We are a university robotics group that builds its own arms for grasping experiments. The next humanoid arm needs a tendon-driven right hand with its forearm.

1. **Mounting.** It bolts to the upper arm's ISO 9409-1-31.5-4-M5 face: four M5 threads on a 31.5 mm circle, a 20 mm centring bore and a 5 mm dowel.
2. **Forearm turn.** The forearm turns without end about its own axis. No cable may cross the elbow.
3. **Size.** At most 520 mm long overall and 1.4 kg. The forearm must pass through a 95 x 90 mm sleeve.
4. **Fingers.** Four fingers bend 80° at the knuckle and 90° at the middle joint, and swing 12° each way. The end joints may follow.
5. **Thumb.** It moves through at least 45° about each of three axes at its base, and it curls.
6. **Wrist.** The palm bends 50° and swings 20°, each way.
7. **Speed.** An empty hand closes within 0.5 s.
8. **Payload.** 0.3 kg in the palm, lifted and carried with the forearm level. Tell us what it can hold level for good.
9. **Fingertips.** Each of the five presses with 1 N at peak. They must grip smooth objects and be renewable.
10. **Supply.** 7.4 V nominal and 60 W, from the 18650 cells that we stock and charge outside the arm. Commands come by radio, or by USB on the bench.
11. **Stop.** A switch on the forearm cuts all motor power, even with USB connected.
12. **Upkeep.** Students repair it with hand tools. Slack in the wrist must be taken up with the housing closed.
13. **Surroundings.** A dry laboratory, 15 to 30 °C.
14. **Quantity.** 20 a year.

Our workshop has a lathe, a mill, a laser cutter, a sheet bender, casting and moulding benches, and filament, nylon powder and resin printers. The resin printer takes 165 mm. Outside suppliers cover circuit boards, plastics moulding, metal casting, sheet work and standard parts.

## Design

## What a level forearm asks of the wrist

I size the wrist for the payload held out level. I bend the wrist at two pitch joints, 49 mm apart, that turn equally, so each tendon tube takes 30° at a time instead of 60° at one place. A load 115 mm from the near joint therefore works on 115 + 66 = 181 mm. The payload asks 0.3 x 9.81 x 0.181 = 0.53 N m. I estimate 0.64 N m for the empty hand, so the wrist needs about 1.17 N m.

At the elbow, arm and payload together give about 2.8 N m of bending (estimate).

## Where nineteen servos go

Each finger needs three driven axes, the thumb four, the wrist two and the forearm one. The digits use sixteen slim servos, 23 x 9 x 24 mm, with 0.27 N m at stall. I count on 40% of stall torque for lasting loads, and on a third for the forearm's turn.

| Choice | Taken | Rejected, and why |
|---|---|---|
| Digit servos | eight in the palm, eight in the forearm | All in the forearm: four stacked servos take 35 mm, so eight more add 70 mm and make it 540 mm long. All in the palm: 99 g more beside the present eight adds about 0.13 N m, and the empty hand passes the wrist's lasting 0.75 N m |
| Wrist drive | two servos share both axes, 1.88 N m | One servo an axis gives 0.94 N m, below 1.17 |
| Elbow | spindle in two bearings | Hung on the servo's 6 mm output: at least 130 MPa in a brass spline, carried by a plastic case |
| Most pieces | resin prints | Moulding: 45 shapes for 20 sets a year |

With this split, eight tendon tubes and eight servo leads cross the wrist, through a 23 x 12 mm passage.

## Two tendons for a knuckle that bends and swings

A tendon only pulls. Separate tendons for bending and swinging would each need a return. I put one tendon on each side of the knuckle instead: equal pull bends the finger, unequal pull swings it, and one spring straightens it. Each servo gives 0.27 x 0.8 x (17.7/8.5)/1.57 = 0.29 N m in bending.

The price is a weak swing. Both tendons also bend the knuckle, so a free finger has only 0.017 N m sideways, and none when fully bent.

A printed cross carries both axes on 6 x 10 x 3 bearings. The flexor from the forearm turns under a steel pin beside the pitch axis, so curling hardly moves the knuckle. A crossed ligament wraps radius 3 at the middle joint and 4.3 at the end joint, which then follows at 0.7.

## A thumb with three axes in one arch

An arch on the middle palm section holds a yaw ring. A stem rolls in the ring and carries the pitch joint. The flexor runs along the stem, so it turns none of the base axes. Three more tendons move the base against a spring and an elastic cord. Where only these returns pull, the base is weak: 0.06 to 0.09 N m at peak in mid range, less at the ends.

## Wrist cords that share the load

Each wrist servo (0.44 N m) winds a diagonal pair of cords at radius 10, with up to 44 N. Together they give 0.8 x 2 x 0.44 x (28/10)/1.05 = 1.88 N m in pitch. Two centre cords cross between equal sheaves of radius 7 and keep both pitch joints in step. They pass through the yaw axis, so swinging does not stretch them.

The two back cords end under screws on the outer faces of the palm's root discs. Drawing them taut there tightens both loops with every cover on.

## An elbow that turns without a cable

An aluminium spindle runs in a 6802 and a 6701 bearing, 20.5 mm apart. The 2.8 N m becomes 2.8/0.0205 = 137 N on each, and the outer one carries the weight besides. The servo drives it through a sliding hexagon and carries torque only.

The forearm would hide the mounting screws, so a separate flange goes onto the upper arm first. The spindle then plugs in and two cone screws hold it.

Cells, converter and radio board ride in the rear bay. With every servo stalled the current is 16 x 0.5 + 2 x 1.2 + 1.5 = 11.9 A; the converter gives 10 A lasting and 15 A at peak, behind a 10 A fuse. The rocker switch stands before the converter. The radio module is soldered between the board's two rows of servo sockets, beside a diode that keeps USB from feeding the servos. The board's supply terminal, capacitors and resettable fuses are not drawn yet.

## Pieces, materials and processes

| Pieces | Material | Process, and what it asks |
|---|---|---|
| 15 digit segments, 4 crosses, 4 palm sections, 4 knuckle caps, back of hand | resin | Printed; bearing seats and pin holes reamed where a straight tool reaches |
| Thumb ring, socket, pitch piece, hanger | resin | Printed; printed journals have 0.1 mm of play and are bonded |
| Wrist plates, middle, far body and cap, spacers | resin | Printed; liner, bolt and pin holes reamed |
| Chassis, rear body, inserts, deck, tube hangers, covers, lid | resin | Printed; the 214 mm body is parted to fit the 165 mm printer |
| 16 spools, 2 pulleys, 2 idler rings | resin | Printed, with grooves for 0.5 and 0.8 mm line |
| 5 fingertip caps | silicone | Pressed in a mould with two slides; 1.4 mm walls stretch over keys |
| Elbow spindle and flange | aluminium 6061-T6 | Turned; the spindle is broached, the flange drilled and tapped |
| Control board | FR4 | Bought etched, then soldered |

Resin prints the 1 mm tendon bores and thin bearing cups directly. It does not melt, so threaded inserts are bonded in.

Servos, bearings, steel pins, springs, PTFE tube and braided line are bought.

## Order of assembly and what stays in reach

Digits are joined first, then set into their palm sections, which one M3 cross bolt then joins. In the forearm the thumb servos go in first, then the wrist servos, then the finger servos. The hand joins on an M3 x 70 bolt, and its servo plugs are drawn through two floor tunnels while the rear bay is open.

The cells change under a lid and the caps pull off. The thumb servos are buried: replacing one means lifting out the wrist drive. Thumb slack is taken up at the thumb itself.

## Check against the brief

| Need | Verdict |
|---|---|
| Mounting | Met: 19.98 mm spigot, four clearance holes, dowel hole |
| Endless turn, no cable | Met: cells and radio turn with the forearm. Rolling a bent, loaded hand may ask 0.55 N m (estimate) against 0.5 lasting and 1.5 peak, so it can pass through that pose but not stay there for good; that would take a roll servo of 0.55 x 3 = 1.65 N m at stall |
| Length, sleeve | Met: about 470 mm; 82 x 76 mm |
| Mass | To be weighed; estimates run from 1.05 to 1.2 kg |
| Finger movement | Bending met: 90° and 100°. Swing partly missed: 15° each way, but only while the neighbours swing along, and none at full bend. Free swing asks for knuckles set wider apart and a broader palm: will swinging together, short of full bend, do for you? |
| Thumb movement | Met for one axis at a time: 50°, 60°, 60°. Together they reach about seven tenths, 35° to 42°, before the thumb meets its hanger: is that enough, or must the hanger be moved? Curling is met, with 70° at each of the two outer joints |
| Wrist movement | 60° and 25° singly. Missed in one corner: bent far forward, it cannot swing fully toward the thumb. The thumb's arch or the palm wrist plate must be cut back where they meet, until 50° and 20° go together; the strength left has to be checked |
| Closing in 0.5 s | To be tested; 0.25 s for the slowest digit at no-load speed |
| Payload 0.3 kg | Lifting and carrying: 1.17 of 1.88 N m, to be tested. Held level for good: only (0.75 - 0.64)/(9.81 x 0.181) = 0.06 kg. That rests on the estimated 0.64, so the hand has to be weighed and the servos' heat measured before you count on it |
| 1 N at fingertips | Fingers to be tested: (0.157 - 0.02)/0.075 = 1.8 N when straight. Thumb missed in its weaker direction: 0.06/0.121 = 0.5 N in mid range, and 0.2 N at the end of it. For 1 N in mid range its spring and elastic cord must pull 0.121/0.06 = 2 times as hard; what that leaves the tendons, and how to reach 1 N at the ends, has to be worked out |
| Grip, renewal | Caps renewable; grip to be tested |
| Supply, commands | Met for lasting loads if the stocked cells can give 10 A: 6 V x 10 A = 60 W. With every servo stalled it is up to 71 W for a moment; may it pass your 60 W so briefly? The fuse is one of 10 A: 60 W takes 60/7.4 = 8.1 A from the cells, before the converter's losses, and the stalled servos' 11.9 A pass for a moment. One of 15 A would carry those for good, which can overheat 10 A cells. Below about 13.5 A the smaller fuse too may hold for more than ten minutes; there only the protection board's thermistor guards the cells, and that has to be tested. The model below has none of this table's changes yet, and it cannot be released before those to thumb and wrist are settled, the thermistor has been tested at the stalled servos' 11.9 A, and you have answered on the finger swing, the thumb's joint movement, the 71 W and whether your cells are rated for 10 A. Radio module with USB |
| Stop | Met: the 15 A switch cuts the converter's input and so all nineteen servos, and the diode keeps USB power from them |
| Slack in the wrist | Met: the back cords tighten at the root discs, the centre cords at a screw by the middle knuckle, all outside the housing |
| Hand tools | Met for servos, cords and caps, with the thumb servos as the slow job. Missed for bonded bearings, which are replaced with the pieces that hold them. Beside each year's twenty hands I have one set of spares made: each palm section with its finger joined on, the middle one with the thumb too, and the wrist and forearm pieces with their bearings bonded in; taking out worn ones with hand tools has to be tried |
| Dry laboratory, 15 to 30 °C | Dryness met; nothing is sealed. Whether servos, converter and cells stay cool enough in the closed housing at 30 °C, and the resin stiff, is not shown yet and needs a long run under load |
| 20 a year | To be tested: only the caps need a mould, but the printing time, with that of the spare set, is not yet known |

One more test is due: a fully closed finger stretches its spring to 1.5 + 0.2 x 26.5 = 6.8 N, so the grip that is left for good has to be measured.

design.py (build123d, millimetres) builds the pieces and their assembly, and ends with product, the parts list, where each made piece names the folder of its shop programs. Its other words: bodies: what moves as one, the first standing still; joins: how the copies of a body hold; joints: a tree, each at 0 in the pose drawn; couples: gears, screws, belts and cables; springs: their two ends; cables: drawn only; order: each copy with the way it comes from, and how far; show: about six seconds of the product at work; stands: false if it is held, hung or bolted down; mounted: what a wall, door or bench holds; hosted: borne by the machine named in part_of; part_of: the larger machine; yearly: how many are made in a year; spec: the ratings, loads, sizes and flows of such a product; drives: what moves each axis; tools: tool points with their payload. Part 1 of 5:

FILE: design.py
"""DexHand V1: a tendon-driven right hand with wrist and forearm, palm up.

x runs from the elbow to the fingers, y toward the little finger, z out of the palm.
Sizes count from the near wrist axis, which lies AXIS_HEIGHT above the floor.
"""
import math
from bisect import bisect
from collections import defaultdict
from functools import cache
from itertools import accumulate

from build123d import *


AXIS_HEIGHT = 38
PRESS = 0.03  # interference of a reamed bearing seat, and play of a reamed pin or bolt hole
BOND = 0.1  # play of a journal or seat that stays as printed; too inexact to press, it is bonded or shut in
PLAY = 0.15  # room round a servo in its pocket
RUN = 0.3  # room between printed faces that pass each other

# Bought parts; machine screws without a locknut are set with a threadlocker that suits plastics
DIGIT_BEARING = (6, 10, 3)  # MR106: bore, outside, width
PITCH_BEARING = (3, 8, 4)  # 693
YAW_BEARING = (15, 21, 4)  # 6702
GUIDE_BEARING = (2, 6, 3)  # 692
ELBOW_BEARING, ROLL_BEARING = (15, 24, 5), (12, 18, 4)  # 6802 and 6701
PIN_D = 2
DIGIT_SEAT, PITCH_SEAT, YAW_SEAT = (sizes[1] - PRESS for sizes in (DIGIT_BEARING, PITCH_BEARING, YAW_BEARING))
PIN_HOLE = PIN_D + PRESS  # the pins are bonded, for a press fit would crack the resin
KNUCKLE_CUP = DIGIT_BEARING[1] + PRESS  # too open to grip its ring, which is bonded
INSERT_D, INSERT_LENGTH = 3.5, 4
INSERT_HOLE, M3_INSERT_HOLE = INSERT_D + BOND, 4 + BOND  # the inserts are bonded: resin does not melt
M2_CLEAR, M3_CLEAR, M4_CLEAR, M2_WELL = 2.4, 3.4, 4.5, 4.6
TAPPING_PILOT, PILOT_DEPTH, TAB_HOLE, TIE_HOLE, CORD_HOLE = 1.6, 6.5, 2.1, 1.1, 1.2
BOSS_D, NARROW_WELL, BOLT_CLEAR, WASHER, SMALL_WASHER, TAPPING_HEAD = 7, 4.2, 3.1, 0.5, 0.3, 1.66
YAW_SHOULDER_D, YAW_LIP_D, PITCH_SHOULDER_D, PITCH_LIP_D, ROLL_SHOULDER_D, ROLL_LIP_D = 16.8, 19.3, 5.8, 7, 13.8, 16.5  # each touches one ring only
ELBOW_SHOULDER_D, ELBOW_LIP_D, RING_CORNER = 17.5, 21.8, 0.15
TENDON_D, CORD_D, TUBE_D, LEAD_D, WIRE_D, CORE_D, BUS_CORE_D = 0.5, 0.8, 2, 1.2, 2, 0.6, 0.9
TUBE_HOLE, TENDON_HOLE, KNOT_D, ELASTIC_D, ELASTIC_HOLE = 2.2, 1, 4, 1.5, 2
SEAT_WALL = 1.6  # the floor on which a tube's end bears with its tendon's whole pull
SPRING, THUMB_COIL, SPRING_EYE, SPRING_NECK = (4, 0.45), (3.5, 0.4), 2.1, 1.9  # outside and wire; the coned ends keep the eyes small
SPRING_FREE, SPRING_LENGTH, THUMB_SPRING_LENGTH = 20, 23.5, 31  # a straight finger is held by 2.2 N on an arm of 10, a closed one by 6.8 N
SPRING_SPAN = SPRING_LENGTH + 2 * SPRING_NECK

# EMAX ES3352 slim servo, from its shaft and the underside of its tabs
SERVO_X, SERVO_HALF, SERVO_Z = (-4.5, 18.5), 4.5, (-17, 6)
TAB, TAB_REACH, TAB_HOLES = 1.2, 4.5, (-7, 21)
SERVO_PITCH, SERVO_SLOPE = TAB_HOLES[1] - TAB_HOLES[0], (8, 1.6)  # length and fall of the slope at the motor's end of its top
SERVO_LEAD = (2, 0, SERVO_Z[0] - 0.05)  # where the lead leaves its foot
SEAM, SERVO_SEAMS, BUS_SEAMS, CASE_SCREW = 0.3, (-2.5, -14.5), (-8, -21.5), (1.8, 1.5)  # the cases are in three parts; head of their screws, and its inset
SPLINE_D, SPLINE_Z, GEAR_WIDTH, GEAR_RIM = 4, (7.4, 10.4), 2, 3
HORN_D, HORN_HUB, HORN_Z, HORN_HOLES = 20, 6.5, (10.7, 12), (4.5, 6.5, 8.5)
SPOOL_FOOT, GROOVE_Z, GROOVE_ROOF = 7.6, 9.6, 9.95
SPOOL_BORE, SPOOL_PEG = HORN_HUB + 0.4, TIE_HOLE - 0.3  # hub and pegs of a printed spool all go in at once
PALM_WIND, CAM_WIND, THUMB_WIND = 8.5, 11, 7.2  # radius at which each spool winds its tendon
THUMB_HORN_D, CAM_SPAN, CAM_HUB, CAM_START = 16, 108, 4.6, 56  # a cam's stroke lies midway in the room that the cover's ledge leaves it
CAM_SCREW, CAM_BOSS = 7, (4.6, 6.4)  # radius of the screw that drives a cam; diameter and foot of its boss

# Feetech SCS2332 wrist servo and standard-size roll servo, from the shaft and the top of the case
BUS_X, BUS_HALF, BUS_HEIGHT, BUS_FOOT, BUS_SPLINE = (-6, 17.2), 6.05, 25.3, -7, (0.5, 3.2)
BUS_TAB_Z, BUS_TAB_HALF, BUS_TAB_REACH, BUS_HOLES = (-6.2, -4.7), 5, 4.4, (-8.4, 19.6)
PULLEY_D, PULLEY_WIND, PULLEY_Z, PULLEY_GROOVE, CROSS_ARM = 24, 10, (0.4, 5.2), 2.2, (4.4, 1.5)
ROLL_X, ROLL_HALF, ROLL_HEIGHT, ROLL_FOOT, ROLL_SPLINE = (-10, 30), 10, 36, -10, (6, 4.5)
ROLL_FACE, CRADLE_HALF = -172, 11.5
ROLL_HOLES, ROLL_HOLE_DEPTH = [(x, y) for x in (15.5, 26.5) for y in (-7.5, 7.5)], 5  # M2, in the roll servo's face

# Digits: x runs along each segment, z out of its palm side
PITCH_OFFSET = 4  # the knuckle's pitch axis lies this far in front of its yaw axis
KNUCKLE_SEAT, JOINT_SEAT = (5, 8), (3.7, 6.7)  # the bearings lie between these distances from the middle
YAW_SEATS = ((5.5, 8.5), (-6.6, -9.6))
YAW_LIPS, KNUCKLE_CORD_Y, TUBE_STOP = (0.9, 2.6), 1.3, -7  # how far the upper and lower cup reach past the yaw axis
KNUCKLE_PIN, KNUCKLE_SLOT = (-0.7, 1.05), 2.7  # the steel pin through a cross's level stubs, from their axis; half width of the slot round it
SCOOP_END, SCOOP_FLOOR = 8.9, -1.3  # where a near segment passes over the upper yaw bearing
FLEXOR_NOSE, CORD_FLOOR, KNUCKLE_STRAND = (12, -2.35, 5), -3.3, (2.1, -2)  # x, z and radius; floor of the cords' ways; y and z of the ligament in the scoop
TONGUE_R, CUP_R, SHOULDER_D, SEAT_LIP_D = 4.3, 6.3, 7.2, 9.3
LUG_BACK, LUG_Z, LUG_SLOT = 16.5, 5, 3.4  # the tendon lug of a near segment, from its far joint
ANCHOR_BACK, NEAR_ANCHOR_Z, TIP_ANCHOR_Z, HEEL_PIN = 11, 1.6, 4.4, (-3, -8.2)
GUIDE_PINS, GUIDE_Z, RETURN_PIN = 7.3, 4.6, (0.45, -3.6)
STRAND_Y, MIDDLE_WRAP, END_WRAP = 1, 3, 4.3  # the ligament's strands, and their radii at the two joints
CLAMP_Z, KNOT_X, KNOT_Z = -3.4, (7, 11.5), -2.6  # floor under its screw in a near segment; pocket of its knot in a tip
CAP_WALL, CAP_RIM, KEY = 1.4, 3.4, 2
NEAR_LENGTH = {"Near segment": 46, "Long near segment": 50, "Short near segment": 42, "Thumb near segment": 50}
MIDDLE_LENGTH = {"Middle segment": 32, "Long middle segment": 34, "Short middle segment": 28, "Thumb middle segment": 38}
FIRST_GUIDE = {"Middle segment": 9.5, "Long middle segment": 10.4, "Short middle segment": 8.6, "Thumb middle segment": 15.8}
TIP_ROWS = {  # x, y0, y1, z0, z1, fullness
    "Tip": [(4, -6.2, 6.2, -4.8, 4.8, 4), (12, -6.2, 6.2, -4.6, 5, 3.5), (23, -6, 6, -4.2, 4.6, 3)],
    "Short tip": [(4, -6.2, 6.2, -4.8, 4.8, 4), (11, -6.1, 6.1, -4.6, 4.9, 3.5), (20.5, -5.8, 5.8, -4.2, 4.5, 3)],
    "Thumb tip": [(4, -6.6, 6.6, -5.6, 4.4, 4), (16, -6.8, 6.8, -7, 4.6, 3.2), (31.3, -6.2, 6.2, -7.6, 1.2, 2.6)],
}
TIP_DOME = 6
TIP_ANCHOR = {"Tip": 11, "Short tip": 9.8, "Thumb tip": 16}
TIP_KEYS = {"Tip": ((7.2, 3.3), (15.8, 2.7)), "Short tip": ((6.8, 3.3), (14, 2.6))}
THUMB_KEYS, THUMB_CAP_RIM = ((18.6, -1.8, 2.9, 3.3), (26.3, -1.5, 1.4, 3)), 10.5  # x, y and half axes, on the nail side

# Palm: each section's knuckle, its fan angle, the finger's yaw, its front servo's shaft, and which way that servo points
FINGERS = {
    "index": dict(knuckle=(139, -28.5), fan=-1, yaw=-9, shaft=(-40, -3.6), points=1, spine=(1.1, 7.5), size=""),
    "middle": dict(knuckle=(143, -5), fan=0, yaw=-5, shaft=(-29, -6.8), points=-1, spine=(-2.1, 6.9), size="Long "),
    "ring": dict(knuckle=(139, 17.7), fan=6, yaw=5.5, shaft=(-39, 3.6), points=1, spine=(-7.5, -1.1), size=""),
    "little": dict(knuckle=(130.5, 39), fan=7.5, yaw=9, shaft=(-43.5, 2.1), points=1, spine=(-9, -2.6), size="Short "),
}
BLOCK_X, BLOCK_HALF, BLOCK_Z, BLOCK_STEP = (-19, -3), 10, (-9.6, 8.5), (-14, 6)
PALM_TAB_Z, SPINE_Z, SPINE_END = 3.5, (-8, 6), -68
SPRING_LANE, TUBE_LANE, LANE_RIB = (4.4, -3.3), (2.6, 1.5), (-38, -35)  # width and roof of the two lanes in each spine, and the rib between them
SPRING_PIN, SPRING_END = (-66, -5.5), -13
RETURN_MOUTH = {"index": -7, "middle": -7, "ring": -7, "little": -9}  # where the return cord leaves each block, clear of the cap's screws
ROOT_BORES = {"middle": ((56, -8.2, -3.6), (66, -3.4, -0.4)), "ring": ((56, 8.6, -3.8), (65, 5.4, -0.4))}  # where their flexors' tubes enter
CAP_HALF, CAP_TOP, CAP_BLEND, CAP_TUBE, CAP_SCREW = 10.5, 14, 2, (8.3, 11.5), (-9, 4.4)
LASH_SCREW, LASH_X, LASH_Z, ANCHOR_SCREW = -16, -11.5, 13.5, (-16.5, 5.8)
SPINE_INSERTS = {"middle": (-21.5, 4.2), "little": (-30.5, -5.3)}  # spare anchors for a cord; short ones, which leave a floor of 1.5 over the tube's lane
BACK_Z = (-12.6, -9.6)
ROOT_R, DISC_R, SLEEVE_D, SPACER = 7, 12.5, 7.4, 3.5
CORD_MOUTH, CORD_KNOT = 85, (7.8, 3)  # angle on the rim at which a side cord enters its disc, and its knot, from the cross bolt
CORD_EXIT, CORD_CLAMP = (3.8, -8.7), (-2.4, -9)  # where a back cord comes out of its disc's face, and the screw under which it is drawn taut
ROOTS = {"index": (-27.5, -22.5), "middle": (-5.5, 2.5), "ring": (2.5, 7), "little": (22.5, 28)}
PALM_BOLT_HEAD, PALM_NUT = -30, 24.8  # faces on which the two washers of the cross bolt bear
NUT_COLLAR = (12.4, 30.5)  # diameter and face of the collar round its nut

# Thumb
THUMB_CENTRE = (50.5, -24.5, 29)
THUMB_AIM = (-20, 14, -129)  # heading, rise and roll of the stem
THUMB_STEM, THUMB_RAISE, THUMB_BEND = 11, 23, 23
RING_SPIGOT, SOCKET_D, SHORT_INSERT = (6, 1.3), 8.4, 3  # pilot of the socket, and the insert in it
RING_R, RING_HALF, RING_SEAT = 7.5, 4, (12.5, 15.5)
POST_NUT, POST_HEAD, SPRING_POST, SPRING_LEAN = 17.9, 20.3, 19.9, 14  # the thumb's spring swings between a nut and a screw's head, and points at the heel
BOSS_R, BOSS_FACE_R, BOSS_FALL = RING_R + 1, 5.5, 1.5  # the boss of the ring's outer bearing falls away under that spring
ARCH_ROWS = [(-2, 58, 72, 8, 20, 3.5), (4, 56, 72, 13, 27, 3.2), (10, 49, 72, 15, 34, 3), (17, 43, 71, 17, 40, 2.8),
             (24, 38, 64, 21, 43, 2.8), (31, 35, 56, 22, 43, 2.8), (39, 41, 53, 25, 37, 2.6)]  # -y, x0, x1, z0, z1, fullness
ARCH_LEG_Y = (-35, -27.5)
THUMB_BACK_PIN, THUMB_SLOT = (35, -6.3), 10  # bridges the slot of the return cord; length of the ligament's slot before the end joint
EYES_X, EYES_Y, EYES_Z = (6.5, 14), 9.2, (-8.5, -5.5)  # where the elastic and the roll tendon are tied to the near segment
YAW_EYE = (11, -5.2, 5.4)
CURL_TUBE, CURL_TUBE_X = ((49, -11, 9), (53.5, -4, 25)), (-13, 8.4)  # its bends behind the arch; its bend and its end on the axis of the stem
ARCH_LUGS = (((64.3, 0, 27.5), (0.55, -0.75, 0.36)), ((45.5, -22, 43.5), (0.15, -0.98, 0.1)))  # end and heading of each tube
HANGER_FOOT, HANGER_EAR, HANGER_SCREW_Z, HANGER_EYE = 3, 1.6, -5, (-0.5, -4, 6)
HANGER_HEAD_Z, HANGER_STRUT_Z = (18.7, 23.2), 17.3
HANGER_PIN, HANGER_TURN, HANGER_FORK = (70.5, -35.5, 21.8), -110, (1.6, 4, 2.3)  # the yaw tendon's pin; heading of its tube; faces and radius of the cheeks
HANGER_TUBE = (-5, -(PIN_D + TENDON_D) / 2)  # x and z of that tube's end, from the pin

# Wrist
YAW_X, FAR_X = 27, 49
PLATE_Z, RECESS_Z, NUT_Z, PLATE_SCREW = (8.3, 19), 15, 12, (12.5, 15.2)
PLATE_EDGE = [(0, 20.2), (16, 21, 10), (25, 24.4, 12), (44, 22.5, 12)]  # x, y, corner radius
PLATE_NOSE = [(38, 19.1, 12), (45, 11.5)]  # the plate falls off toward the palm
PLATE_REAR = [(-1, 30), (7, 30), (7, 11, 2), (9, 7.5, 2)]
ROLLER_X, ROLLER_Z, INNER_ROLLER = (12, 23.5), 14.6, (30.5, 5.6)
LUG_AT, LUG_TURN, LUG_ROUND, SIDE_CORD_Z, LINER = (19.7, 26.2), 12, 3.5, 14.5, (4, 2, 13)
BOLT_HOLE, LINER_HOLE = PITCH_BEARING[0] + PRESS, LINER[0] - PRESS
EAR_Y, EAR_R, PASSAGE = (13, 21.5), 10.5, (11.5, 6)
SLAB_Z, FAR_EAR_Y, FAR_SCREW, FAR_HEAD_Z = (4.5, 8), (15, 22), (37.5, 15.5), 5.9
YAW_BORE = 12  # the hollow of a yaw stub, into which a guide roller reaches from each end
SHEAVE_R, SHEAVE_KNOT = 7, (-12.5, -3.5)  # the centre cords wrap the same radius at both pitch joints

# Forearm: x, y0, y1, z0, z1, fullness above and below the axis
ARM_ROWS = [(-200, -41, 41, -38, 38, (2.1, 2.1)), (-175, -41, 41, -38, 38, (2.2, 2.2)), (-140, -39, 40, -38, 36, (2.5, 2.5)),
            (-106, -36, 38, -36, 33, (2.8, 3.2)), (-85, -34, 36, -34, 31, (3.2, 4)), (-66, -33, 35, -32, 28, (3.6, 4.2)),
            (-41, -33, 34, -30, 24, (4, 4)), (-12, -33, 33, -29, 21, (4.5, 3.5)), (3, -33, 33, -28, 21, (4.5, 3.5)),
            (15, -28, 28, -27, 21, (4.5, 3.5))]
WALL, SPLIT_Z = 2.5, 6
ELBOW_X, ELBOW_WALL, COVER_SEAM, COVER_END = -200, 5.5, -114, -9
CHASSIS_X = -100  # the body is parted here to fit the resin printer
BACK_SEAM, BACK_HOLE, BACK_SLOTS, LID_VENT = -23.5, (-44, 6, 4), ((-61.5, -21, 3, 1.6), (-69, -21, 7, 3.5)), (-116.5, 28.5)  # x, y and sizes
CHEEK_Y, CHEEK_R, CHEEK_CORD_Y = 22, 14, (24, 26.5)
CHEEK_SPACERS = {-1: 2, 1: 1}
CHEEK_SEATS = [side * (EAR_Y[1] + count * SPACER + PITCH_BEARING[2]) for side, count in CHEEK_SPACERS.items()]  # outer faces of the two bearings
POST_HALF, HANGER_X, HANGER_Z, HANGER_HOLES = 5, (-12, -38.5), (6.5, 12.5), (3.4, 6.3, 9.2)
HANGER_HALF, SADDLE_HALF, SADDLE_Z = 2.7, 6.5, 8  # each hanger lies in a saddle, which takes the push of its tubes
STOP_X, STOP_HALF, STOP_TUBE = (-58, -52), 5.6, (3.5, -25.6)  # the block that seats the tubes of the two lower thumb servos
CURL_X, CURL_Y, CURL_TAB_Z = (-25, -52), 21, -1
THUMB_X, THUMB_TAB_Y, THUMB_Z = {1: -70, -1: -87}, 10.7, (-19.5, -3)
LEAD_WELL, LEAD_GROOVE_Z = (5, 3), -10.2  # width and depth of the well for the leads at their feet; floor of the groove that takes them inward
TUNNEL_Y, TUNNEL_WALL, TUNNEL_MOUTH = 16.6, 1.6, (-65, -21)  # the way under them passes a plug beside the other leads; x and height of its lead-in
WRIST_SERVO = {1: (-94.8, 10), -1: (-112.4, -9.6)}  # top of the case and shaft, on the little-finger and the thumb side
WRIST_SERVO_Z, LOW_CORD_Z = 10.5, -11.3
BIG_IDLER_Y, SMALL_IDLER_Y, BIG_WIND, SMALL_WIND, IDLER_FLANGE, IDLER_Z = -13, 17.6, 12.1, 6.4, 0.8, 21.3
IDLER_LIP = 0.8  # thickness and reach of the lip by which an idler ring hangs on its bearing's outer ring
LOW_BEND, HIGH_TUBE_X = (-58, -13), -60  # x and z of the one bend in the liner of a back cord; where that of a palm cord begins
TRAY_SCREWS, TOP_SCREWS = ((-61, 29), (-63, -21), (-79, 30.3), (-95, -29.5)), ((-68.5, -13), (-60.5, 3))
TRAY_Z, TOP_Z = (1.5, 4.45), (16.55, 19)
COVER_SCREW, COVER_FLANGE, COVER_SIDE_SCREW, COVER_WELL = (-15, 29.3), (28, 12), (-83.5, -30.3, 11), (-110, 29.5)
LEDGE_X, LEDGE_RAMP = {1: -64, -1: -77}, ((-75, -28), (-82, -35))  # where the flange of the front cover begins; on the thumb side it runs out at a slant
COVER_BEAD, BEAD_Z = (-15.2, 2.7, 10), (19, 22)  # the oval on its front edge: x and half axes
COVER_LIP, WELL_Z = 2, 16  # wall under a cover screw's head; floor of the deep well
COVER_PADS, PAD_Z, BACK_SCREW, OPENING = (-125, 22), 24, (-176, 35), (-125, 16)
COVER_RIB, COVER_RIB_DEPTH, BACK_WELL_Z = (-182, -176), 1.2, 18.5  # the hoop inside the rear cover, and the floor of the well at each of its ends
TONGUE_SCREW, TONGUE_Z = (-107, 27.5), (-10.7, -4)
SHELF_X, SHELF_Z, DECK_Z, DECK_SCREWS = -117.5, (-4, -2), (10, 12), ((-131, -28), (-190, 12.5), (-190, -12.5), (-121.5, 30))
HOLDER, HOLDER_AT, HOLDER_SCREW, HOLDER_FLOOR, HOLDER_PIN, HOLDER_SENSOR = (75, 21, 4.2), (-155.5, 22.1), 25, 1.5, 34, 12
CELL_D, CELL_LENGTH = 18.4, 65
LID_X, LID_Z, LID_SCREWS, LID_PAD_Z = (-194, -104), -20, (-189.5, -126.5), -32
BOARD, BOARD_CORNER, BOARD_X, BOARD_Z, BOARD_HOLES = (60, 40, 1.6), 1.5, -163, 16, (27, 7.8)
PULSE_SOCKETS, BUS_SOCKETS, SOCKET_X, SOCKET_Y, SOCKET_PITCH = 16, 3, -12.9, 14.8, 5.6
SOCKET_HALF, SOCKET_SIDES, SOCKET_HEIGHT, SOCKET_WALL, PLUG_Z = 3.95, (-2.8, 1.7), 6, 0.5, (1.5, 8)  # JST PH, three poles
TERMINAL_AT, TERMINAL_PITCH, TERMINAL_MOUTH = (-27.6, -14), 3.5, (-4.5, 3)  # ground pin of the 6 V inlet on the board, and its mouth from there
RADIO, RADIO_X, DIODE, DIODE_X = (45, 18, 7), 1.5, (2.6, 4.3, 2.3), -23  # between the sockets and the screws; x from the board's middle
SWITCH_BODY, SWITCH_BEZEL, SWITCH_DEPTH, SWITCH_TABS = (19, 12.7), (21, 15), 17.1, 3.5
SWITCH_AT, SWITCH_PANEL = (-189.5, 35.5, 5.7), 2  # sunk into the flank, where no upper arm covers it
CONVERTER, PROTECTOR, FUSE, MODULE_AT, CONVERTER_RIB = (42, 18, 9), (40, 16, 3.5), (12, 16, 18), (-156, 21.5), 1.5
FUSE_X, FUSE_PIN, VENT_Y, VENT, HUMP_HALF = -116, (-120.2, 4.5), (-23, -26.5, -30, -33.5), (2, 12), 7

# Elbow: z runs out of the end wall. The flange is the tool's half of ISO 9409-1-31.5-4-M5: a spigot, four clearance holes and a dowel hole
FLANGE_D, FLANGE_Z, FLANGE_CIRCLE, FLANGE_SPIGOT, FLANGE_DOWEL = 44, (1.5, 9), 31.5, (19.98, 3), 5
M5_CLEAR, M5_WELL, FLANGE_EDGE = 5.5, (10, 5.2), 0.5
SOCKET_BORE, SOCKET_PLAY, COLLAR_D, COLLAR_FOOT, SPINDLE_END = 16, 0.02, 20, 0.5, 11.5  # the spindle plugs into the flange as far as its collar
SET_SCREW, SET_SCREW_TURNS, DIMPLE = (4, 12, 1, 2), (90, 180), (2, 4.4)  # thread, length, tip and key; hole and mouth of the cone in which it sits
SPINDLE_BORE, STUB_EDGE, STUB_CORNER, STUB_MOUTH, JOURNAL_PLAY = 8.2, 0.3, 0.2, 9.6, 0.01
ROLL_JOURNAL, STUB_END, ELBOW_BOSS = -21, -27.5, (30, 6.8)  # shoulder of the inner bearing; diameter and depth of the outer one's housing
SNAP_RING, SNAP_GROOVE = (14.1, 11.5, 1), 1.1  # SW 12: outside, groove and thickness
COUPLER_FLATS, COUPLER_Z, COUPLER_PLAY, HEXAGON_DEPTH = 8, (0.5, 8.5), 0.08, 9

ADD, CUT, KEEP = Mode.ADD, Mode.SUBTRACT, Mode.INTERSECT
SIDES = (1, -1)
FAR = 300  # beyond any piece


# ---------------------------------------------------------------- modelling aids
def both(half):
    return (-half, half)


def on(side, span):
    return tuple(side * v for v in span)


def grown(span, by):
    return (min(span) - by, max(span) + by)


def polar(radius, angle, centre=(0, 0)):
    return (centre[0] + radius * math.cos(math.radians(angle)), centre[1] + radius * math.sin(math.radians(angle)))


def axis(point, way, x_way=None):
    """A place at point whose z runs along way."""
    return Location(Plane(origin=point, z_dir=way, x_dir=x_way))


def spot(at, *point):
    return (at * Pos(*point)).position


def heading(at, *way):
    return spot(at, *way) - at.position


def block(x, y, z, mode=ADD):
    with Locations(tuple((a + b) / 2 for a, b in (x, y, z))):
        Box(*(abs(b - a) for a, b in (x, y, z)), mode=mode)


def rod(start, end, d, mode=ADD):
    run = Vector(end) - Vector(start)
    with Locations(axis(start, run)):
        Cylinder(d / 2, run.length, align=(Align.CENTER, Align.CENTER, Align.MIN), mode=mode)


def upright(x, y, z, d, mode=ADD):
    rod((x, y, z[0]), (x, y, z[1]), d, mode)


def across(x, y, z, d, mode=ADD):
    rod((x, y[0], z), (x, y[1], z), d, mode)


def along(x, y, z, d, mode=ADD):
    rod((x[0], y, z), (x[1], y, z), d, mode)


def outline(points, plane=Plane.XY):
    """A polygon of (u, v) or (u, v, corner radius)."""
    with BuildSketch(plane) as sketch:
        turn = sum(a[0] * b[1] - b[0] * a[1] for a, b in zip(points, [*points[1:], points[0]]))
        Polygon(*[p[:2] for p in (points if turn > 0 else points[::-1])], align=None)
        for u, v, radius in (p for p in points if len(p) == 3):
            fillet(sketch.vertices().sort_by_distance((u, v, 0))[0], radius)
    return sketch.sketch


def mirrored(points):
    return [*points, *((p[0], -p[1], *p[2:]) for p in reversed(points) if p[1])]


def plan(points, z, mode=ADD, at=Location()):
    """Extrudes an (x, y) outline between two heights."""
    extrude(outline(points, Plane(at * Pos(0, 0, min(z)))), amount=abs(z[1] - z[0]), mode=mode)


def profile(points, y, mode=ADD):
    """Extrudes an (x, z) outline between two widths."""
    extrude(outline(points, Plane.XZ.offset(-max(y))), amount=abs(y[1] - y[0]), mode=mode)


def turned(points, at=Location(), mode=ADD):
    """Revolves a (radius, height) outline about the z of at."""
    revolve(outline(points, Plane(at * Plane.XZ.location)), Axis(at.position, heading(at, 0, 0, 1)), mode=mode)


def seat(at, d, depth, clear=0.5):
    """A bore with a lead-in, cut down from the origin of at."""
    turned([(0, clear), (d / 2 + 0.2, clear), (d / 2 + 0.2, 0), (d / 2, -0.3), (d / 2, -depth), (0, -depth)], at, CUT)


def stub(at, bearing, shoulder_d=SHOULDER_D, sunk=1):
    """A journal with a lead-in that stands on its shoulder at the origin of at."""
    r, width = (bearing[0] - BOND) / 2, bearing[2]
    turned([(0, -sunk), (shoulder_d / 2, -sunk), (shoulder_d / 2, 0), (r, 0), (r, width - 0.3), (r - 0.3, width), (0, width)], at)


def insert_hole(point, way=(0, 0, 1), d=INSERT_HOLE, beyond=2, length=INSERT_LENGTH):
    """The seat of a threaded insert whose mouth faces way, with room for the screw's tip."""
    rod(point, Vector(point) - Vector(way) * length, d, CUT)
    if beyond:
        rod(point, Vector(point) - Vector(way) * (length + beyond), d - 1, CUT)


def tube_seat(point, way, depth, beyond=SEAT_WALL + 1):
    """A socket that opens along way. The tube ends on its floor at point, and only the tendon goes on."""
    point, way = Vector(point), Vector(way).normalized()
    rod(point, point + way * depth, TUBE_HOLE, CUT)
    rod(point, point - way * beyond, TENDON_HOLE, CUT)


def spline_outline(d, teeth=20):
    return [polar(d / 2 - 0.25 * (k % 2), k * 180 / teeth) for k in range(2 * teeth)]


def section(x, y0, y1, z0, z1, above, below, mid):
    """The outline across x: a superellipse, widest at height mid."""
    y, half, edges = (y0 + y1) / 2, (y1 - y0) / 2, []
    turns = [k * math.pi / 400 for k in range(401)]
    for high, power in ((z1 - mid, above), (z0 - mid, below)):
        rise = [abs(math.sin(t)) ** (2 / power) if 0 < k < 400 else 0 for k, t in enumerate(turns)]
        fine = [Vector(x, y + half * math.copysign(abs(math.cos(t)) ** (2 / power), math.cos(t)), mid + high * r) for t, r in zip(turns, rise)]
        run = [0, *accumulate((b - a).length for a, b in zip(fine, fine[1:]))]
        spots = [(bisect(run, s := run[-1] * k / 12) - 1, s) for k in range(1, 12)]
        points = [fine[0], *(fine[i] + (fine[i + 1] - fine[i]) * ((s - run[i]) / (run[i + 1] - run[i])) for i, s in spots), fine[-1]]
        ways = [Vector(0, 0, way * high).normalized() * (run[-1] / 12) for way in SIDES]
        edges.append(Edge.make_spline(points, ways, parameters=list(range(13)), scale=False))
    return Wire(edges)


def even(rows, count=20):
    """Rows at even steps, on curves that pass through the given ones without overshoot."""
    steps = [math.hypot(b[0] - a[0], max(abs(v - u) for u, v in zip(a[1:5], b[1:5]))) for a, b in zip(rows, rows[1:])]
    rates = [[(v - u) / h for u, v in zip(a, b)] for a, b, h in zip(rows, rows[1:], steps)]
    slopes = [rates[0], *([2 * p * q / (p + q) if p * q > 0 else 0 for p, q in zip(a, b)] for a, b in zip(rates, rates[1:])), rates[-1]]
    out = []
    for i in range(count):
        s, k = i * sum(steps) / (count - 1), 0
        while k < len(steps) - 1 and s > steps[k]:
            s, k = s - steps[k], k + 1
        t, h = s / steps[k], steps[k]
        out.append([(1 + 2 * t) * (1 - t) ** 2 * a + t * (1 - t) ** 2 * h * p + t * t * (3 - 2 * t) * b + t * t * (t - 1) * h * q
                    for a, b, p, q in zip(rows[k], rows[k + 1], slopes[k], slopes[k + 1])])
    return out


def body(rows, wall=0.0, dome=0.0, mid=None, at=Plane.XY):
    """A smooth solid along x through rows, moved in by wall; dome rounds its far end over that length."""
    rows = [(x, y0 + wall, y1 - wall, z0 + wall, z1 - wall, *(n if isinstance(n, tuple) else (n, n)), (z0 + z1) / 2 if mid is None else mid)
            for x, y0, y1, z0, z1, n in rows]
    if dome:
        x, y0, y1, z0, z1, above, below, z = rows.pop()
        rows += [(x - dome + (dome - wall) * math.sqrt(1 - f * f), y0 * f, y1 * f, z + (z0 - z) * f, z + (z1 - z) * f, above, below, z)
                 for f in (1, 0.97, 0.87, 0.7, 0.5, 0.3, 0.15)]
    return Solid.make_loft([at * section(*row) for row in even(rows)])


# ---------------------------------------------------------------- bought parts
@cache
def make_inner_ring(bore, outside, width):
    with BuildPart() as part:
        half = [(bore / 2 + 0.15 * (outside - bore), 0), (bore / 2 + RING_CORNER, 0), (bore / 2, RING_CORNER)]
        turned(half + [(u, width - v) for u, v in reversed(half)])
    return part.part


@cache
def make_outer_ring(bore, outside, width):
    inner, land, r = (bore + 0.3 * (outside - bore) + 0.1) / 2, (bore + 0.72 * (outside - bore)) / 2, outside / 2
    with BuildPart() as part:
        half = [(inner, 0.25), (land, 0.25), (land, 0), (r - RING_CORNER, 0), (r, RING_CORNER)]
        turned(half + [(u, width - v) for u, v in reversed(half)])
    return part.part


@cache
def make_screw(d, length, head_d, head_height, key):
    """ISO 4762 socket cap screw."""
    with BuildPart() as part:
        turned([(0, -length), (0.38 * d, -length), (d / 2, 0.12 * d - length), (d / 2, 0), (head_d / 2, 0),
                (head_d / 2, 0.9 * head_height), (0.46 * head_d, head_height), (0, head_height)])
        with BuildSketch(Plane.XY.offset(head_height)):
            RegularPolygon(key / 2, 6, major_radius=False)
        extrude(amount=-0.55 * head_height, mode=CUT)
    return part.part


@cache
def make_pan_screw(d, length, head_d, head_height, point):
    """Pan head with a cross recess: ISO 7045, or a tapping screw where it has a long point."""
    with BuildPart() as part:
        turned([(0, -length), ((0.1 if point > 1 else 0.38) * d, -length), (d / 2, point - length), (d / 2, 0), (head_d / 2, 0),
                (head_d / 2, 0.5 * head_height), (0.32 * head_d, head_height), (0, head_height)])
        with Locations((0, 0, head_height)), PolarLocations(0, 2, angular_range=180):
            Box(0.55 * head_d, 0.13 * head_d, 1.1 * head_height, mode=CUT)
    return part.part


@cache
def make_set_screw(d, length, tip, key):
    """ISO 4027 set screw with a cone point, from its top face."""
    with BuildPart() as part:
        turned([(0, -length), (tip / 2, -length), (d / 2, (d - tip) / 2 - length), (d / 2, -0.4), (d / 2 - 0.4, 0), (0, 0)])
        with BuildSketch():
            RegularPolygon(key / 2, 6, major_radius=False)
        extrude(amount=-2.5, mode=CUT)
    return part.part


@cache
def make_nut(d, flats, height, collar=0):
    with BuildPart() as part:
        with BuildSketch():
            RegularPolygon(flats / 2, 6, major_radius=False)
        extrude(amount=height)
        if collar:
            turned([(0, height), (0.47 * flats, height), (0.4 * flats, height + collar), (0, height + collar)])
        upright(0, 0, (0, height + collar), d, CUT)
    return part.part


@cache
def make_sleeve(outside, bore, length):
    """A washer or a length of tube."""
    with BuildPart() as part:
        upright(0, 0, (0, length), outside)
        upright(0, 0, (0, length), bore, CUT)
    return part.part


@cache
def make_pin(length):
    with BuildPart() as part:
        upright(0, 0, (0, length), PIN_D)
        chamfer(part.edges().filter_by(GeomType.CIRCLE), 0.2)
    return part.part


@cache
def make_insert(d, outside, waist, length=INSERT_LENGTH):
    with BuildPart() as part:
        upright(0, 0, (-length, 0), outside)
        if waist:
            turned([(waist / 2, -1.4), (outside, -1.4), (outside, -2.6), (waist / 2, -2.6)], mode=CUT)
        upright(0, 0, (-length, 0), d, CUT)
    return part.part


def spring_coils(lean):
    return Pos(SPRING_NECK, 0, 0) * Rot(0, lean, 0)


@cache
def make_spring(d, wire, length, lean=0):
    """Close-wound extension spring along x, coned to an eye about z at each end; its coils lean off the first eye."""
    eye, coils, cone = SPRING_EYE / 2 + wire, spring_coils(lean), 3 * wire
    with BuildPart() as part:
        outside = [(eye, 0), (d / 2, cone), (d / 2, length - cone), (eye, length)]
        turned(outside + [(r - wire, x) for r, x in reversed(outside)], coils * Rot(0, 90, 0))
        for end in (Location(), coils * Pos(length + SPRING_NECK, 0, 0) * Rot(0, 0, 180)):
            with Locations(end):
                upright(0, 0, both(wire / 2), 2 * eye)
                block((0, SPRING_NECK + wire), (eye - wire + 0.02, eye - 0.02), both(wire / 2))
                upright(0, 0, both(wire), SPRING_EYE, CUT)
    return part.part


def shaft_room(d, foot, top):
    """The bore of a servo's output shaft, and the room of the last gear, which keeps it in."""
    upright(0, 0, (foot, top), d + 0.1, CUT)
    upright(0, 0, (foot, foot + GEAR_WIDTH + 0.05), d + GEAR_RIM + 0.1, CUT)


def case_seams(x, half, foot, heights):
    """The joints of a servo's case, and the heads of the four screws in its foot."""
    (x0, x1), (head, inset) = grown(x, -SEAM / 2), CASE_SCREW
    for z in heights:
        with BuildPart(mode=CUT):
            block(grown(x, 1), both(half + 1), (z, z + SEAM))
            plan(mirrored([(x0, half - SEAM / 2, 1), (x1, half - SEAM / 2, 1)]), (z, z + SEAM), CUT)
    for u in grown(x, -inset):
        for v in both(half - inset):
            turned([(0, 0.1), (head / 2 - 0.1, SEAM), (head / 2, SEAM), (head / 2, 0), (0, 0)], Pos(u, v, foot), CUT)


@cache
def make_servo():
    with BuildPart() as part:
        block(SERVO_X, both(SERVO_HALF), SERVO_Z)
        fillet(part.edges().filter_by(Axis.Z), 0.8)
        plan(mirrored([(SERVO_X[0] - TAB_REACH, SERVO_HALF - 0.5, 1.5), (SERVO_X[1] + TAB_REACH, SERVO_HALF - 0.5, 1.5)]), (0, TAB))
        end, top = SERVO_X[1], SERVO_Z[1]
        profile([(end - SERVO_SLOPE[0], top), (end, top - SERVO_SLOPE[1]), (end, top)], both(SERVO_HALF), CUT)
        upright(0, 0, (top, top + 1), 2 * SERVO_HALF - 0.6)
        case_seams(SERVO_X, SERVO_HALF, SERVO_Z[0], SERVO_SEAMS)
        shaft_room(SPLINE_D, 0, SERVO_Z[1] + 1)
        for x in TAB_HOLES:
            upright(x, 0, (0, TAB), TAB_HOLE, CUT)
    return part.part


def output_shaft(d, foot, spline, thread):
    with BuildPart() as part:
        upright(0, 0, (foot, spline[0]), d)
        upright(0, 0, (foot, foot + GEAR_WIDTH), d + GEAR_RIM)
        plan(spline_outline(d), spline)
        upright(0, 0, (spline[1] - 5, spline[1]), thread, CUT)
    return part.part


@cache
def make_servo_shaft():
    return output_shaft(SPLINE_D, 0, SPLINE_Z, 2)


def horn_hub(spline, top):
    upright(0, 0, (spline[0], top), HORN_HUB)
    plan(spline_outline(SPLINE_D), spline, CUT)
    upright(0, 0, (spline[0], top), 2.2, CUT)


def cam_outline(radius):
    """A sector about +x, closed round the hub."""
    rim = [polar(radius, a) for a in (-CAM_SPAN / 2, 0, CAM_SPAN / 2)]
    with BuildSketch() as sketch:
        with BuildLine():
            ThreePointArc(*rim)
            Polyline(rim[2], polar(CAM_HUB, 115), polar(CAM_HUB, -115), rim[0])
        make_face()
        Circle(CAM_HUB)
    return sketch.sketch


def horn_holes(kind):
    """Radii and angles of a horn's holes: the tendon is tied in the outermost, a round spool's pegs stand in the next."""
    return HORN_HOLES[:2 if kind == "thumb" else 3], (-45, 45) if kind == "cam" else (0, 90, 180, 270)


@cache
def make_horn(kind):
    """The servo's round horn: whole in the palm, trimmed in the forearm."""
    with BuildPart() as part:
        if kind == "cam":
            extrude(Pos(0, 0, HORN_Z[0]) * cam_outline(HORN_D / 2), amount=HORN_Z[1] - HORN_Z[0])
            upright(CAM_SCREW, 0, HORN_Z, TAB_HOLE, CUT)
        else:
            upright(0, 0, HORN_Z, HORN_D if kind == "palm" else THUMB_HORN_D)
            fillet(part.edges().sort_by(Axis.Z)[-1], 0.4)
        horn_hub(SPLINE_Z, HORN_Z[1])
        radii, angles = horn_holes(kind)
        for radius in radii:
            for angle in angles:
                upright(*polar(radius, angle), HORN_Z, TIE_HOLE, CUT)
    return part.part


@cache
def make_wrist_servo():
    with BuildPart() as part:
        block(BUS_X, both(BUS_HALF), (-BUS_HEIGHT, 0))
        fillet(part.edges().filter_by(Axis.Z), 1)
        plan(mirrored([(BUS_X[0] - BUS_TAB_REACH, BUS_TAB_HALF, 1.5), (BUS_X[1] + BUS_TAB_REACH, BUS_TAB_HALF, 1.5)]), BUS_TAB_Z)
        case_seams(BUS_X, BUS_HALF, -BUS_HEIGHT, BUS_SEAMS)
        shaft_room(SPLINE_D, BUS_FOOT, 0)
        for x in BUS_HOLES:
            upright(x, 0, BUS_TAB_Z, TAB_HOLE, CUT)
    return part.part


@cache
def make_wrist_servo_shaft():
    return output_shaft(SPLINE_D, BUS_FOOT, BUS_SPLINE, 2)


@cache
def make_cross_horn():
    with BuildPart() as part:
        with Locations((0, 0, PULLEY_Z[1] - CROSS_ARM[1] / 2)), PolarLocations(0, 2, angular_range=180):
            Box(PULLEY_D - 1, *CROSS_ARM)
        horn_hub(BUS_SPLINE, PULLEY_Z[1])
        with Locations((0, 0, PULLEY_Z[1])), PolarLocations(PULLEY_D / 2 - 2.5, 4):
            Hole(0.55, CROSS_ARM[1])
    return part.part


@cache
def make_roll_servo():
    with BuildPart() as part:
        block(ROLL_X, both(ROLL_HALF), (-ROLL_HEIGHT, 0))
        fillet(part.edges().filter_by(Axis.Z), 2)
        shaft_room(ROLL_SPLINE[0], ROLL_FOOT, 0)
        for x, y in ROLL_HOLES:
            upright(x, y, (-ROLL_HOLE_DEPTH, 0), 2, CUT)
    return part.part


@cache
def make_roll_servo_shaft():
    return output_shaft(ROLL_SPLINE[0], ROLL_FOOT, (0.5, ROLL_SPLINE[1]), 3)


def coupler_body(flats, z, mode=ADD):
    plan([polar(flats / math.sqrt(3), 60 * k) for k in range(6)], z, mode)


@cache
def make_spline_coupler():
    """Hexagon hub on the roll servo's spline."""
    with BuildPart() as part:
        coupler_body(COUPLER_FLATS, COUPLER_Z)
        plan(spline_outline(ROLL_SPLINE[0]), (0, ROLL_SPLINE[1]), CUT)
        upright(0, 0, COUPLER_Z, 3.2, CUT)
    return part.part


@cache
def make_snap_ring():
    with BuildPart() as part:
        add(make_sleeve(*SNAP_RING))
        block((0, SNAP_RING[0]), both(1), (0, SNAP_RING[2]), CUT)
    return part.part


def plug_body(key, grip, mode=ADD):
    """What a plug fills of its socket; x runs along the pins, and the rib on one side keys it."""
    block(both(SOCKET_HALF - SOCKET_WALL + grip / 2), grown(SOCKET_SIDES, -SOCKET_WALL), PLUG_Z, mode)
    block(both(key / 2), (0, SOCKET_SIDES[1]), (PLUG_Z[0] + 1, PLUG_Z[1]), mode)


@cache
def make_servo_socket():
    with BuildPart() as part:
        block(both(SOCKET_HALF), SOCKET_SIDES, (0, SOCKET_HEIGHT))
        plug_body(3, 0, CUT)
    return part.part


@cache
def make_servo_plug():
    with BuildPart() as part:
        plug_body(2.8, PRESS)
        block(both(SOCKET_HALF), SOCKET_SIDES, (PLUG_Z[1] - 0.8, PLUG_Z[1]))
    return part.part


@cache
def make_insulator():
    with BuildPart() as part:
        upright(0, 0, (0, 0.5), M2_WELL - 0.1)
    return part.part


@cache
def make_cell():
    r = CELL_D / 2
    with BuildPart() as part:
        turned([(0, 0), (r - 0.4, 0), (r, 0.5), (r, CELL_LENGTH - 1.7), (r - 0.4, CELL_LENGTH - 1.2), (3.3, CELL_LENGTH - 1.2), (3.3, CELL_LENGTH), (0, CELL_LENGTH)])
    return part.part


@cache
def make_cell_holder():
    """A cradle on z = 0 whose walls reach past the cell's middle; its end contacts press on the poles."""
    length, width, base = HOLDER
    with BuildPart() as part:
        block(both(length / 2), both(width / 2), (0, base + 7))
        block(both(length / 2), both(width / 2 - 4), (0, base + CELL_D - 4))
        block(both(12), both(width / 2), (0, base + CELL_D / 2 + 2))
        along(both(CELL_LENGTH / 2), 0, base + CELL_D / 2, CELL_D + RUN, CUT)
        block(both(CELL_LENGTH / 2), both(CELL_D / 2 - 0.2), (base + CELL_D / 2, FAR), CUT)
        for x in both(HOLDER_SCREW):
            upright(x, 0, (0, base + 1), TAB_HOLE, CUT)
            upright(x, 0, (HOLDER_FLOOR, base + 2), M2_WELL, CUT)
        for x in both(HOLDER_SENSOR):
            upright(x, 0, (0, base + 1), 2.5, CUT)
    return part.part


@cache
def make_module(length, width, height):
    """A potted or sleeved electrical unit, on z = 0."""
    with BuildPart() as part:
        block(both(length / 2), both(width / 2), (0, height))
        fillet(part.edges().filter_by(Axis.Z), 1.5)
    return part.part


@cache
def make_diode():
    length, width, height = DIODE
    with BuildPart() as part:
        block(both(length / 2), both(width / 2), (0, height))
    return part.part


@cache
def make_switch():
    with BuildPart() as part:
        block(both(SWITCH_BODY[0] / 2), both(SWITCH_BODY[1] / 2), (-11, 0))
        block(*(both(size / 2) for size in SWITCH_BEZEL), (0, 2))
        profile([(-8.3, 2), (8.3, 2), (8.3, 5.1), (0, 3.1), (-8.3, 3.1)], both(5))
        for x in both(SWITCH_TABS):
            block((x - 0.4, x + 0.4), both(2.4), (-SWITCH_DEPTH, -11))
    return part.part


# ---------------------------------------------------------------- spools and pulleys
def spool_core(kind):
    """The bore, and the notch through which the tendon rises to its knot in the horn."""
    radii, angles = horn_holes(kind)
    upright(0, 0, (SPOOL_FOOT, HORN_Z[0]), SPOOL_BORE, CUT)
    for angle in angles if kind == "cam" else angles[:1]:
        with Locations(Rot(0, 0, angle)):
            block((radii[-1] - TIE_HOLE / 2, CAM_WIND + 2), both(0.4), (GROOVE_Z - 0.4, HORN_Z[0]), CUT)

@cache
def make_round_spool(kind):
    """A groove between two flanges. The upper one is bonded to the roughened horn (0.4 MPa at stall), and the pegs only clock it."""
    wind, flange = (PALM_WIND, HORN_D / 2 - 0.3) if kind == "palm" else (THUMB_WIND, THUMB_HORN_D / 2)
    root, (radii, angles) = wind - TENDON_D / 2, horn_holes(kind)
    with BuildPart() as part:
        turned([(0, SPOOL_FOOT), (flange, SPOOL_FOOT), (flange, SPOOL_FOOT + 0.8), (root, GROOVE_Z - 0.5), (root, GROOVE_ROOF), (flange, GROOVE_ROOF),
                (flange, HORN_Z[0]), (0, HORN_Z[0])])
        for angle in angles:
            upright(*polar(radii[-2], angle), (HORN_Z[0] - 1, HORN_Z[1] - 0.2), SPOOL_PEG)
        spool_core(kind)
    return part.part


@cache
def make_cam_spool():
    """Winds a finger's flexor, and leaves room for the tubes between the four. It is bonded to its horn, and a steel screw through that drives it (39 N at stall)."""
    root = CAM_WIND - TENDON_D / 2
    with BuildPart() as part:
        extrude(Pos(0, 0, SPOOL_FOOT) * cam_outline(CAM_WIND + 1.5), amount=HORN_Z[0] - SPOOL_FOOT)
        turned([(root, GROOVE_Z - 0.7), (CAM_WIND + 2, GROOVE_Z - 1.1), (CAM_WIND + 2, GROOVE_ROOF), (root, GROOVE_ROOF)], mode=CUT)
        upright(CAM_SCREW, 0, (CAM_BOSS[1], SPOOL_FOOT), CAM_BOSS[0])
        upright(CAM_SCREW, 0, (CAM_BOSS[1], HORN_Z[0]), TAPPING_PILOT, CUT)
        spool_core("cam")
    return part.part


def sheave(bore, wind, flange, z, groove, turns=1, flare=0.1):
    root, half = wind - CORD_D / 2, turns * CORD_D / 2 + 0.05
    turned([(bore / 2, z[0]), (flange, z[0]), (flange, groove - half - flare), (root, groove - half), (root, groove + half),
            (flange, groove + half + flare), (flange, z[1]), (bore / 2, z[1])])


@cache
def make_wrist_pulley():
    """Keyed on the arms of the cross horn, for 150 degrees each way. Its two cords come up through holes, and are tied to the horn's screw on the bench."""
    with BuildPart() as part:
        sheave(HORN_HUB + 0.1, PULLEY_WIND, PULLEY_D / 2, PULLEY_Z, PULLEY_GROOVE, turns=2)
        with Locations((0, 0, PULLEY_Z[1])), PolarLocations(0, 2, angular_range=180):
            Box(PULLEY_D + 2, CROSS_ARM[0] + 0.1, 2 * CROSS_ARM[1], mode=CUT)
        with Locations((0, 0, PULLEY_Z[1])), PolarLocations(PULLEY_WIND - 2, 2, 45):
            Hole(0.9)
        for angle in (45, 225):
            rod((*polar(PULLEY_WIND - 2, angle), PULLEY_GROOVE), (*polar(PULLEY_WIND, angle), PULLEY_GROOVE), 2 * CORD_D, CUT)
    return part.part


@cache
def make_idler_ring(bearing, wind):
    """A rim on a bearing, which turns a wrist cord forward. As that falls toward the cheek, a flared groove keeps it on and a lip takes its downward pull."""
    _, outside, width = bearing
    with BuildPart() as part:
        sheave(outside - PRESS, wind, wind + IDLER_FLANGE, (0, width), width / 2, flare=0.1 * width)
        upright(0, 0, (width, width + IDLER_LIP), outside + 2 * IDLER_LIP)
        upright(0, 0, (width, width + IDLER_LIP), outside - 2 * IDLER_LIP, CUT)
    return part.part


# ---------------------------------------------------------------- digits
def cups(x, span, d=DIGIT_SEAT):
    """The pair of open seats for the bearings of the joint at x."""
    for side in SIDES:
        seat(axis((x, side * span[1], 0), (0, side, 0)), d, span[1] - span[0])


def tongue(x, span, wrap=None):
    """The round end between two bearings, with their stubs and the groove of the ligament."""
    across(x, both(span[0] - RUN), 0, 2 * TONGUE_R)
    for side in SIDES:
        stub(axis((x, side * span[0], 0), (0, side, 0)), DIGIT_BEARING)
    if wrap:
        root, half = wrap - CORD_D / 2, STRAND_Y + 0.8
        turned([(root, -half), (TONGUE_R + 0.6, -half), (TONGUE_R + 0.6, half), (root, half)], axis((x, 0, 0), (0, 1, 0)), CUT)


def horn_of_cup(x, start, end, y):
    """The lip that carries a cup past the middle of its bearing, and keeps it there until the ligament is tied"""
    with BuildSketch(Plane.XZ.offset(-max(y))) as lip:
        with Locations((x, 0)):
            Circle(CUP_R)
        add(outline([(x, 0), *(polar(3 * CUP_R, start + (end - start) * k / 3, (x, 0)) for k in range(4))]), mode=KEEP)
    extrude(lip.sketch, amount=abs(y[1] - y[0]))


def rounded_bar(rows, radius):
    """A loft along x through (x, half width, z0, z1) with round edges."""
    loft([outline([(-half, z0, radius), (half, z0, radius), (half, z1, radius / 2), (-half, z1, radius / 2)], Plane.YZ.offset(x)) for x, half, z0, z1 in rows])


@cache
def make_near_segment(name):
    """Cups at the knuckle, a tongue at the middle joint, and the lug of the knuckle tendons."""
    length, thumb = NEAR_LENGTH[name], name.startswith("Thumb")
    lug, heel = length - LUG_BACK, (length + HEEL_PIN[0], HEEL_PIN[1])
    with BuildPart() as part:
        rounded_bar([(1.5, KNUCKLE_SEAT[1], -10, 4.2), (0.25 * length, 7.8, -9.6 if thumb else -9, 4.2), (0.5 * length, 7, -8.4 if thumb else -7.2, 3.4),
                     (0.73 * length, 6.6, -8.6 if thumb else -6.6, 3.4), (heel[0], 6.4, -10.2 if thumb else -8, 3)], 1.6)
        profile([(heel[0] - 4, -6), (heel[0] - 2, heel[1] - 2.3, 2), (heel[0] + 2.6, heel[1] - 2.3, 2.2), (heel[0] + 2.6, -3), (heel[0] - 4, -3)], both(6))
        profile([(lug - 6.5, 2), (lug - 2, LUG_Z + 2.8, 2.8), (lug + 2.2, LUG_Z + 2.8, 2.8), (lug + 5.5, 2)], both(5.5))
        # knuckle end: two cups, and the scoop that passes over the upper yaw bearing
        for side in SIDES:
            horn_of_cup(0, -165, -20, on(side, KNUCKLE_SEAT))
        cups(0, KNUCKLE_SEAT, KNUCKLE_CUP)
        across(0, both(KNUCKLE_SEAT[0]), 0, SEAT_LIP_D + 0.1, CUT)
        profile([(0, 2.4), (5.1, 2.4), (5.5, 1.8), (9, 1.8), (10.5, 5), (0, 5)], both(9), CUT)
        profile([(0, SCOOP_FLOOR), (SCOOP_END, SCOOP_FLOOR, 1), (SCOOP_END, 5), (0, 5)], both(5.3), CUT)
        block((0, SCOOP_END), both(KNUCKLE_SLOT), (CORD_FLOOR, 0), CUT)
        # far end: room for the next segment's cups, and the tongue
        for side in SIDES:
            across(length, on(side, (JOINT_SEAT[0] - RUN, 9)), 0, 2 * (CUP_R + RUN), CUT)
        tongue(length, JOINT_SEAT, MIDDLE_WRAP)
        # ways of the tendons and the return cord
        profile([(length - 31, 5), (length - 29, 1.6), (length - 4, 1.6), (length - 4, 9), (length - 31, 9)], both(1.1), CUT)
        if thumb:
            rod((8, 0, 0), (length - 26, 0, 1.9), 1.6, CUT)
        else:  # the flexor enters low, so that it clears the yaw bearing when the knuckle is bent, and rises round a smooth nose
            profile([(SCOOP_END - 1, CORD_FLOOR), (FLEXOR_NOSE[0] + 0.5, CORD_FLOOR), (lug + 1, 1.6), (lug, LUG_Z - 0.4), FLEXOR_NOSE,
                     (SCOOP_END, SCOOP_FLOOR - 0.2, 1), (SCOOP_END, 0), (SCOOP_END - 1, 0)], both(0.7), CUT)
        for y in both(LUG_SLOT):
            block((lug - 7, lug + 2), (y - 0.5, y + 0.5), (LUG_Z - 1.5, 9), CUT)
        profile([(length - 24, -11), (length - 16, -5.6), (length + 1, -5.6), (length + 1, -11)], both(0.8), CUT)
        insert_hole((length - ANCHOR_BACK, 0, NEAR_ANCHOR_Z), beyond=0)
        upright(length - ANCHOR_BACK, 0, (NEAR_ANCHOR_Z, 9), INSERT_HOLE, CUT)
        upright(length - ANCHOR_BACK, 0, (CLAMP_Z, 0), M2_CLEAR, CUT)  # a screw from the back clamps the ligament's two strands, which go on to the knuckle
        upright(length - ANCHOR_BACK, 0, (-12, CLAMP_Z), M2_WELL, CUT)
        for side in SIDES:
            along((length - ANCHOR_BACK + 1, length - 2), side * STRAND_Y, CLAMP_Z - 0.7, CORD_HOLE, CUT)
            rod((SCOOP_END - 0.5, side * KNUCKLE_STRAND[0], KNUCKLE_STRAND[1]), (length - ANCHOR_BACK - 1, side * STRAND_Y, CLAMP_Z - 0.7), CORD_HOLE, CUT)
        for x, z in [(lug, LUG_Z), heel] + [THUMB_BACK_PIN] * thumb:
            across(x, both(9), z, PIN_HOLE, CUT)
        if thumb:  # eyes of the elastic, and of the tendons that roll it and pull it down
            (x0, x1), edge = grown(EYES_X, 2.2), EYES_Y + 2.2
            plan([(x0, 6), (x0, edge, 2), (x1, edge, 2), (x1, 6)], EYES_Z)
            for x, d in zip(EYES_X, (ELASTIC_HOLE, CORD_HOLE)):
                upright(x, EYES_Y, EYES_Z, d, CUT)
            x, y, z = YAW_EYE
            profile([(x - 2.2, 1), (x - 2.2, z + 2, 1.8), (x + 2.2, z + 2, 2), (x + 7, 1)], (y - 2.2, y))
            across(x, (y - 2.2, y), z, CORD_HOLE, CUT)
    return part.part


def middle_pins(name):
    first, length = FIRST_GUIDE[name], MIDDLE_LENGTH[name]
    return [(first, GUIDE_Z), (first + GUIDE_PINS, GUIDE_Z), (RETURN_PIN[0] * length, RETURN_PIN[1])]


def end_wrap(name):
    return MIDDLE_WRAP if name.startswith("Thumb") else END_WRAP


def middle_back(length):
    """Rounds the back of a middle segment between its cups."""
    rows = [(-7, 9, -8.5, 4), (3, 7.8, -7.2, 4), (0.28 * length, 7.1, -5.5, 2.8), (0.45 * length, 7.1, -5.9, 2.8), (0.68 * length, 7.1, -5.1, 2.8), (length - 3, 7.8, -7.2, 4), (length + 7, 9, -8.5, 4)]
    return body([(x, -half, half, back, 14, (5, fullness)) for x, half, back, fullness in rows], mid=0)


@cache
def make_middle_segment(name):
    """Cups at both ends, and two pins under which the flexor runs."""
    length, pins, half = MIDDLE_LENGTH[name], middle_pins(name), JOINT_SEAT[1]
    first, second, top = pins[0][0], pins[1][0], GUIDE_Z + 2.3
    with BuildPart() as part:
        profile([(0, 4.1), (first - 3.4, 4.1, 1.5), (first - 1.4, top, 1.8), (first + 1.3, top, 1.8), ((first + second) / 2, top - 1, 2), (second - 1.3, top, 1.8),
                 (second + 1.4, top, 1.8), (second + 3.4, 4.1, 1.5), (length, 4.1), (length, -CUP_R), (0, -CUP_R)], both(half))
        chamfer([e for face in part.faces().filter_by(Axis.Y) for e in face.edges() if e.center().Z > 0], 0.5)
        for x, way, start, end in ((0, 1, -147, -85), (length, -1, -95, -33)):
            block((x, x + way * 1.2), both(JOINT_SEAT[0]), both(9), CUT)
            for side in SIDES:
                horn_of_cup(x, start, end, on(side, JOINT_SEAT))
            profile([(x, 0), (x + way * 3.2, 2.6), (x + way * 5.4, 4.6), (x, 4.6)], both(JOINT_SEAT[0]), CUT)
            block((x, x + way * 3.2), both(9), (3, 5), CUT)
            across(x, both(half), 0, SEAT_LIP_D, CUT)
            cups(x, JOINT_SEAT)
        add(middle_back(length), mode=KEEP)
        block((0, length), both(STRAND_Y + 0.5), (2.6, 9), CUT)
        for side in SIDES:  # the crossed channels of the ligament
            rod((0, side * STRAND_Y, -side * MIDDLE_WRAP), (length, side * STRAND_Y, side * end_wrap(name)), CORD_HOLE, CUT)
        block((0, pins[2][0] + 2.5), both(0.6), (-9, pins[2][1] + 1.6), CUT)
        if name.startswith("Thumb"):  # its ligament lies open on the back
            block((length - THUMB_SLOT, length), both(STRAND_Y + 0.4), (-9, -MIDDLE_WRAP / 2), CUT)
        for x, z in pins:
            across(x, both(9), z, PIN_HOLE, CUT)
    return part.part


@cache
def tip_skin(name, wall=0.0):
    return body(TIP_ROWS[name], wall, TIP_DOME)
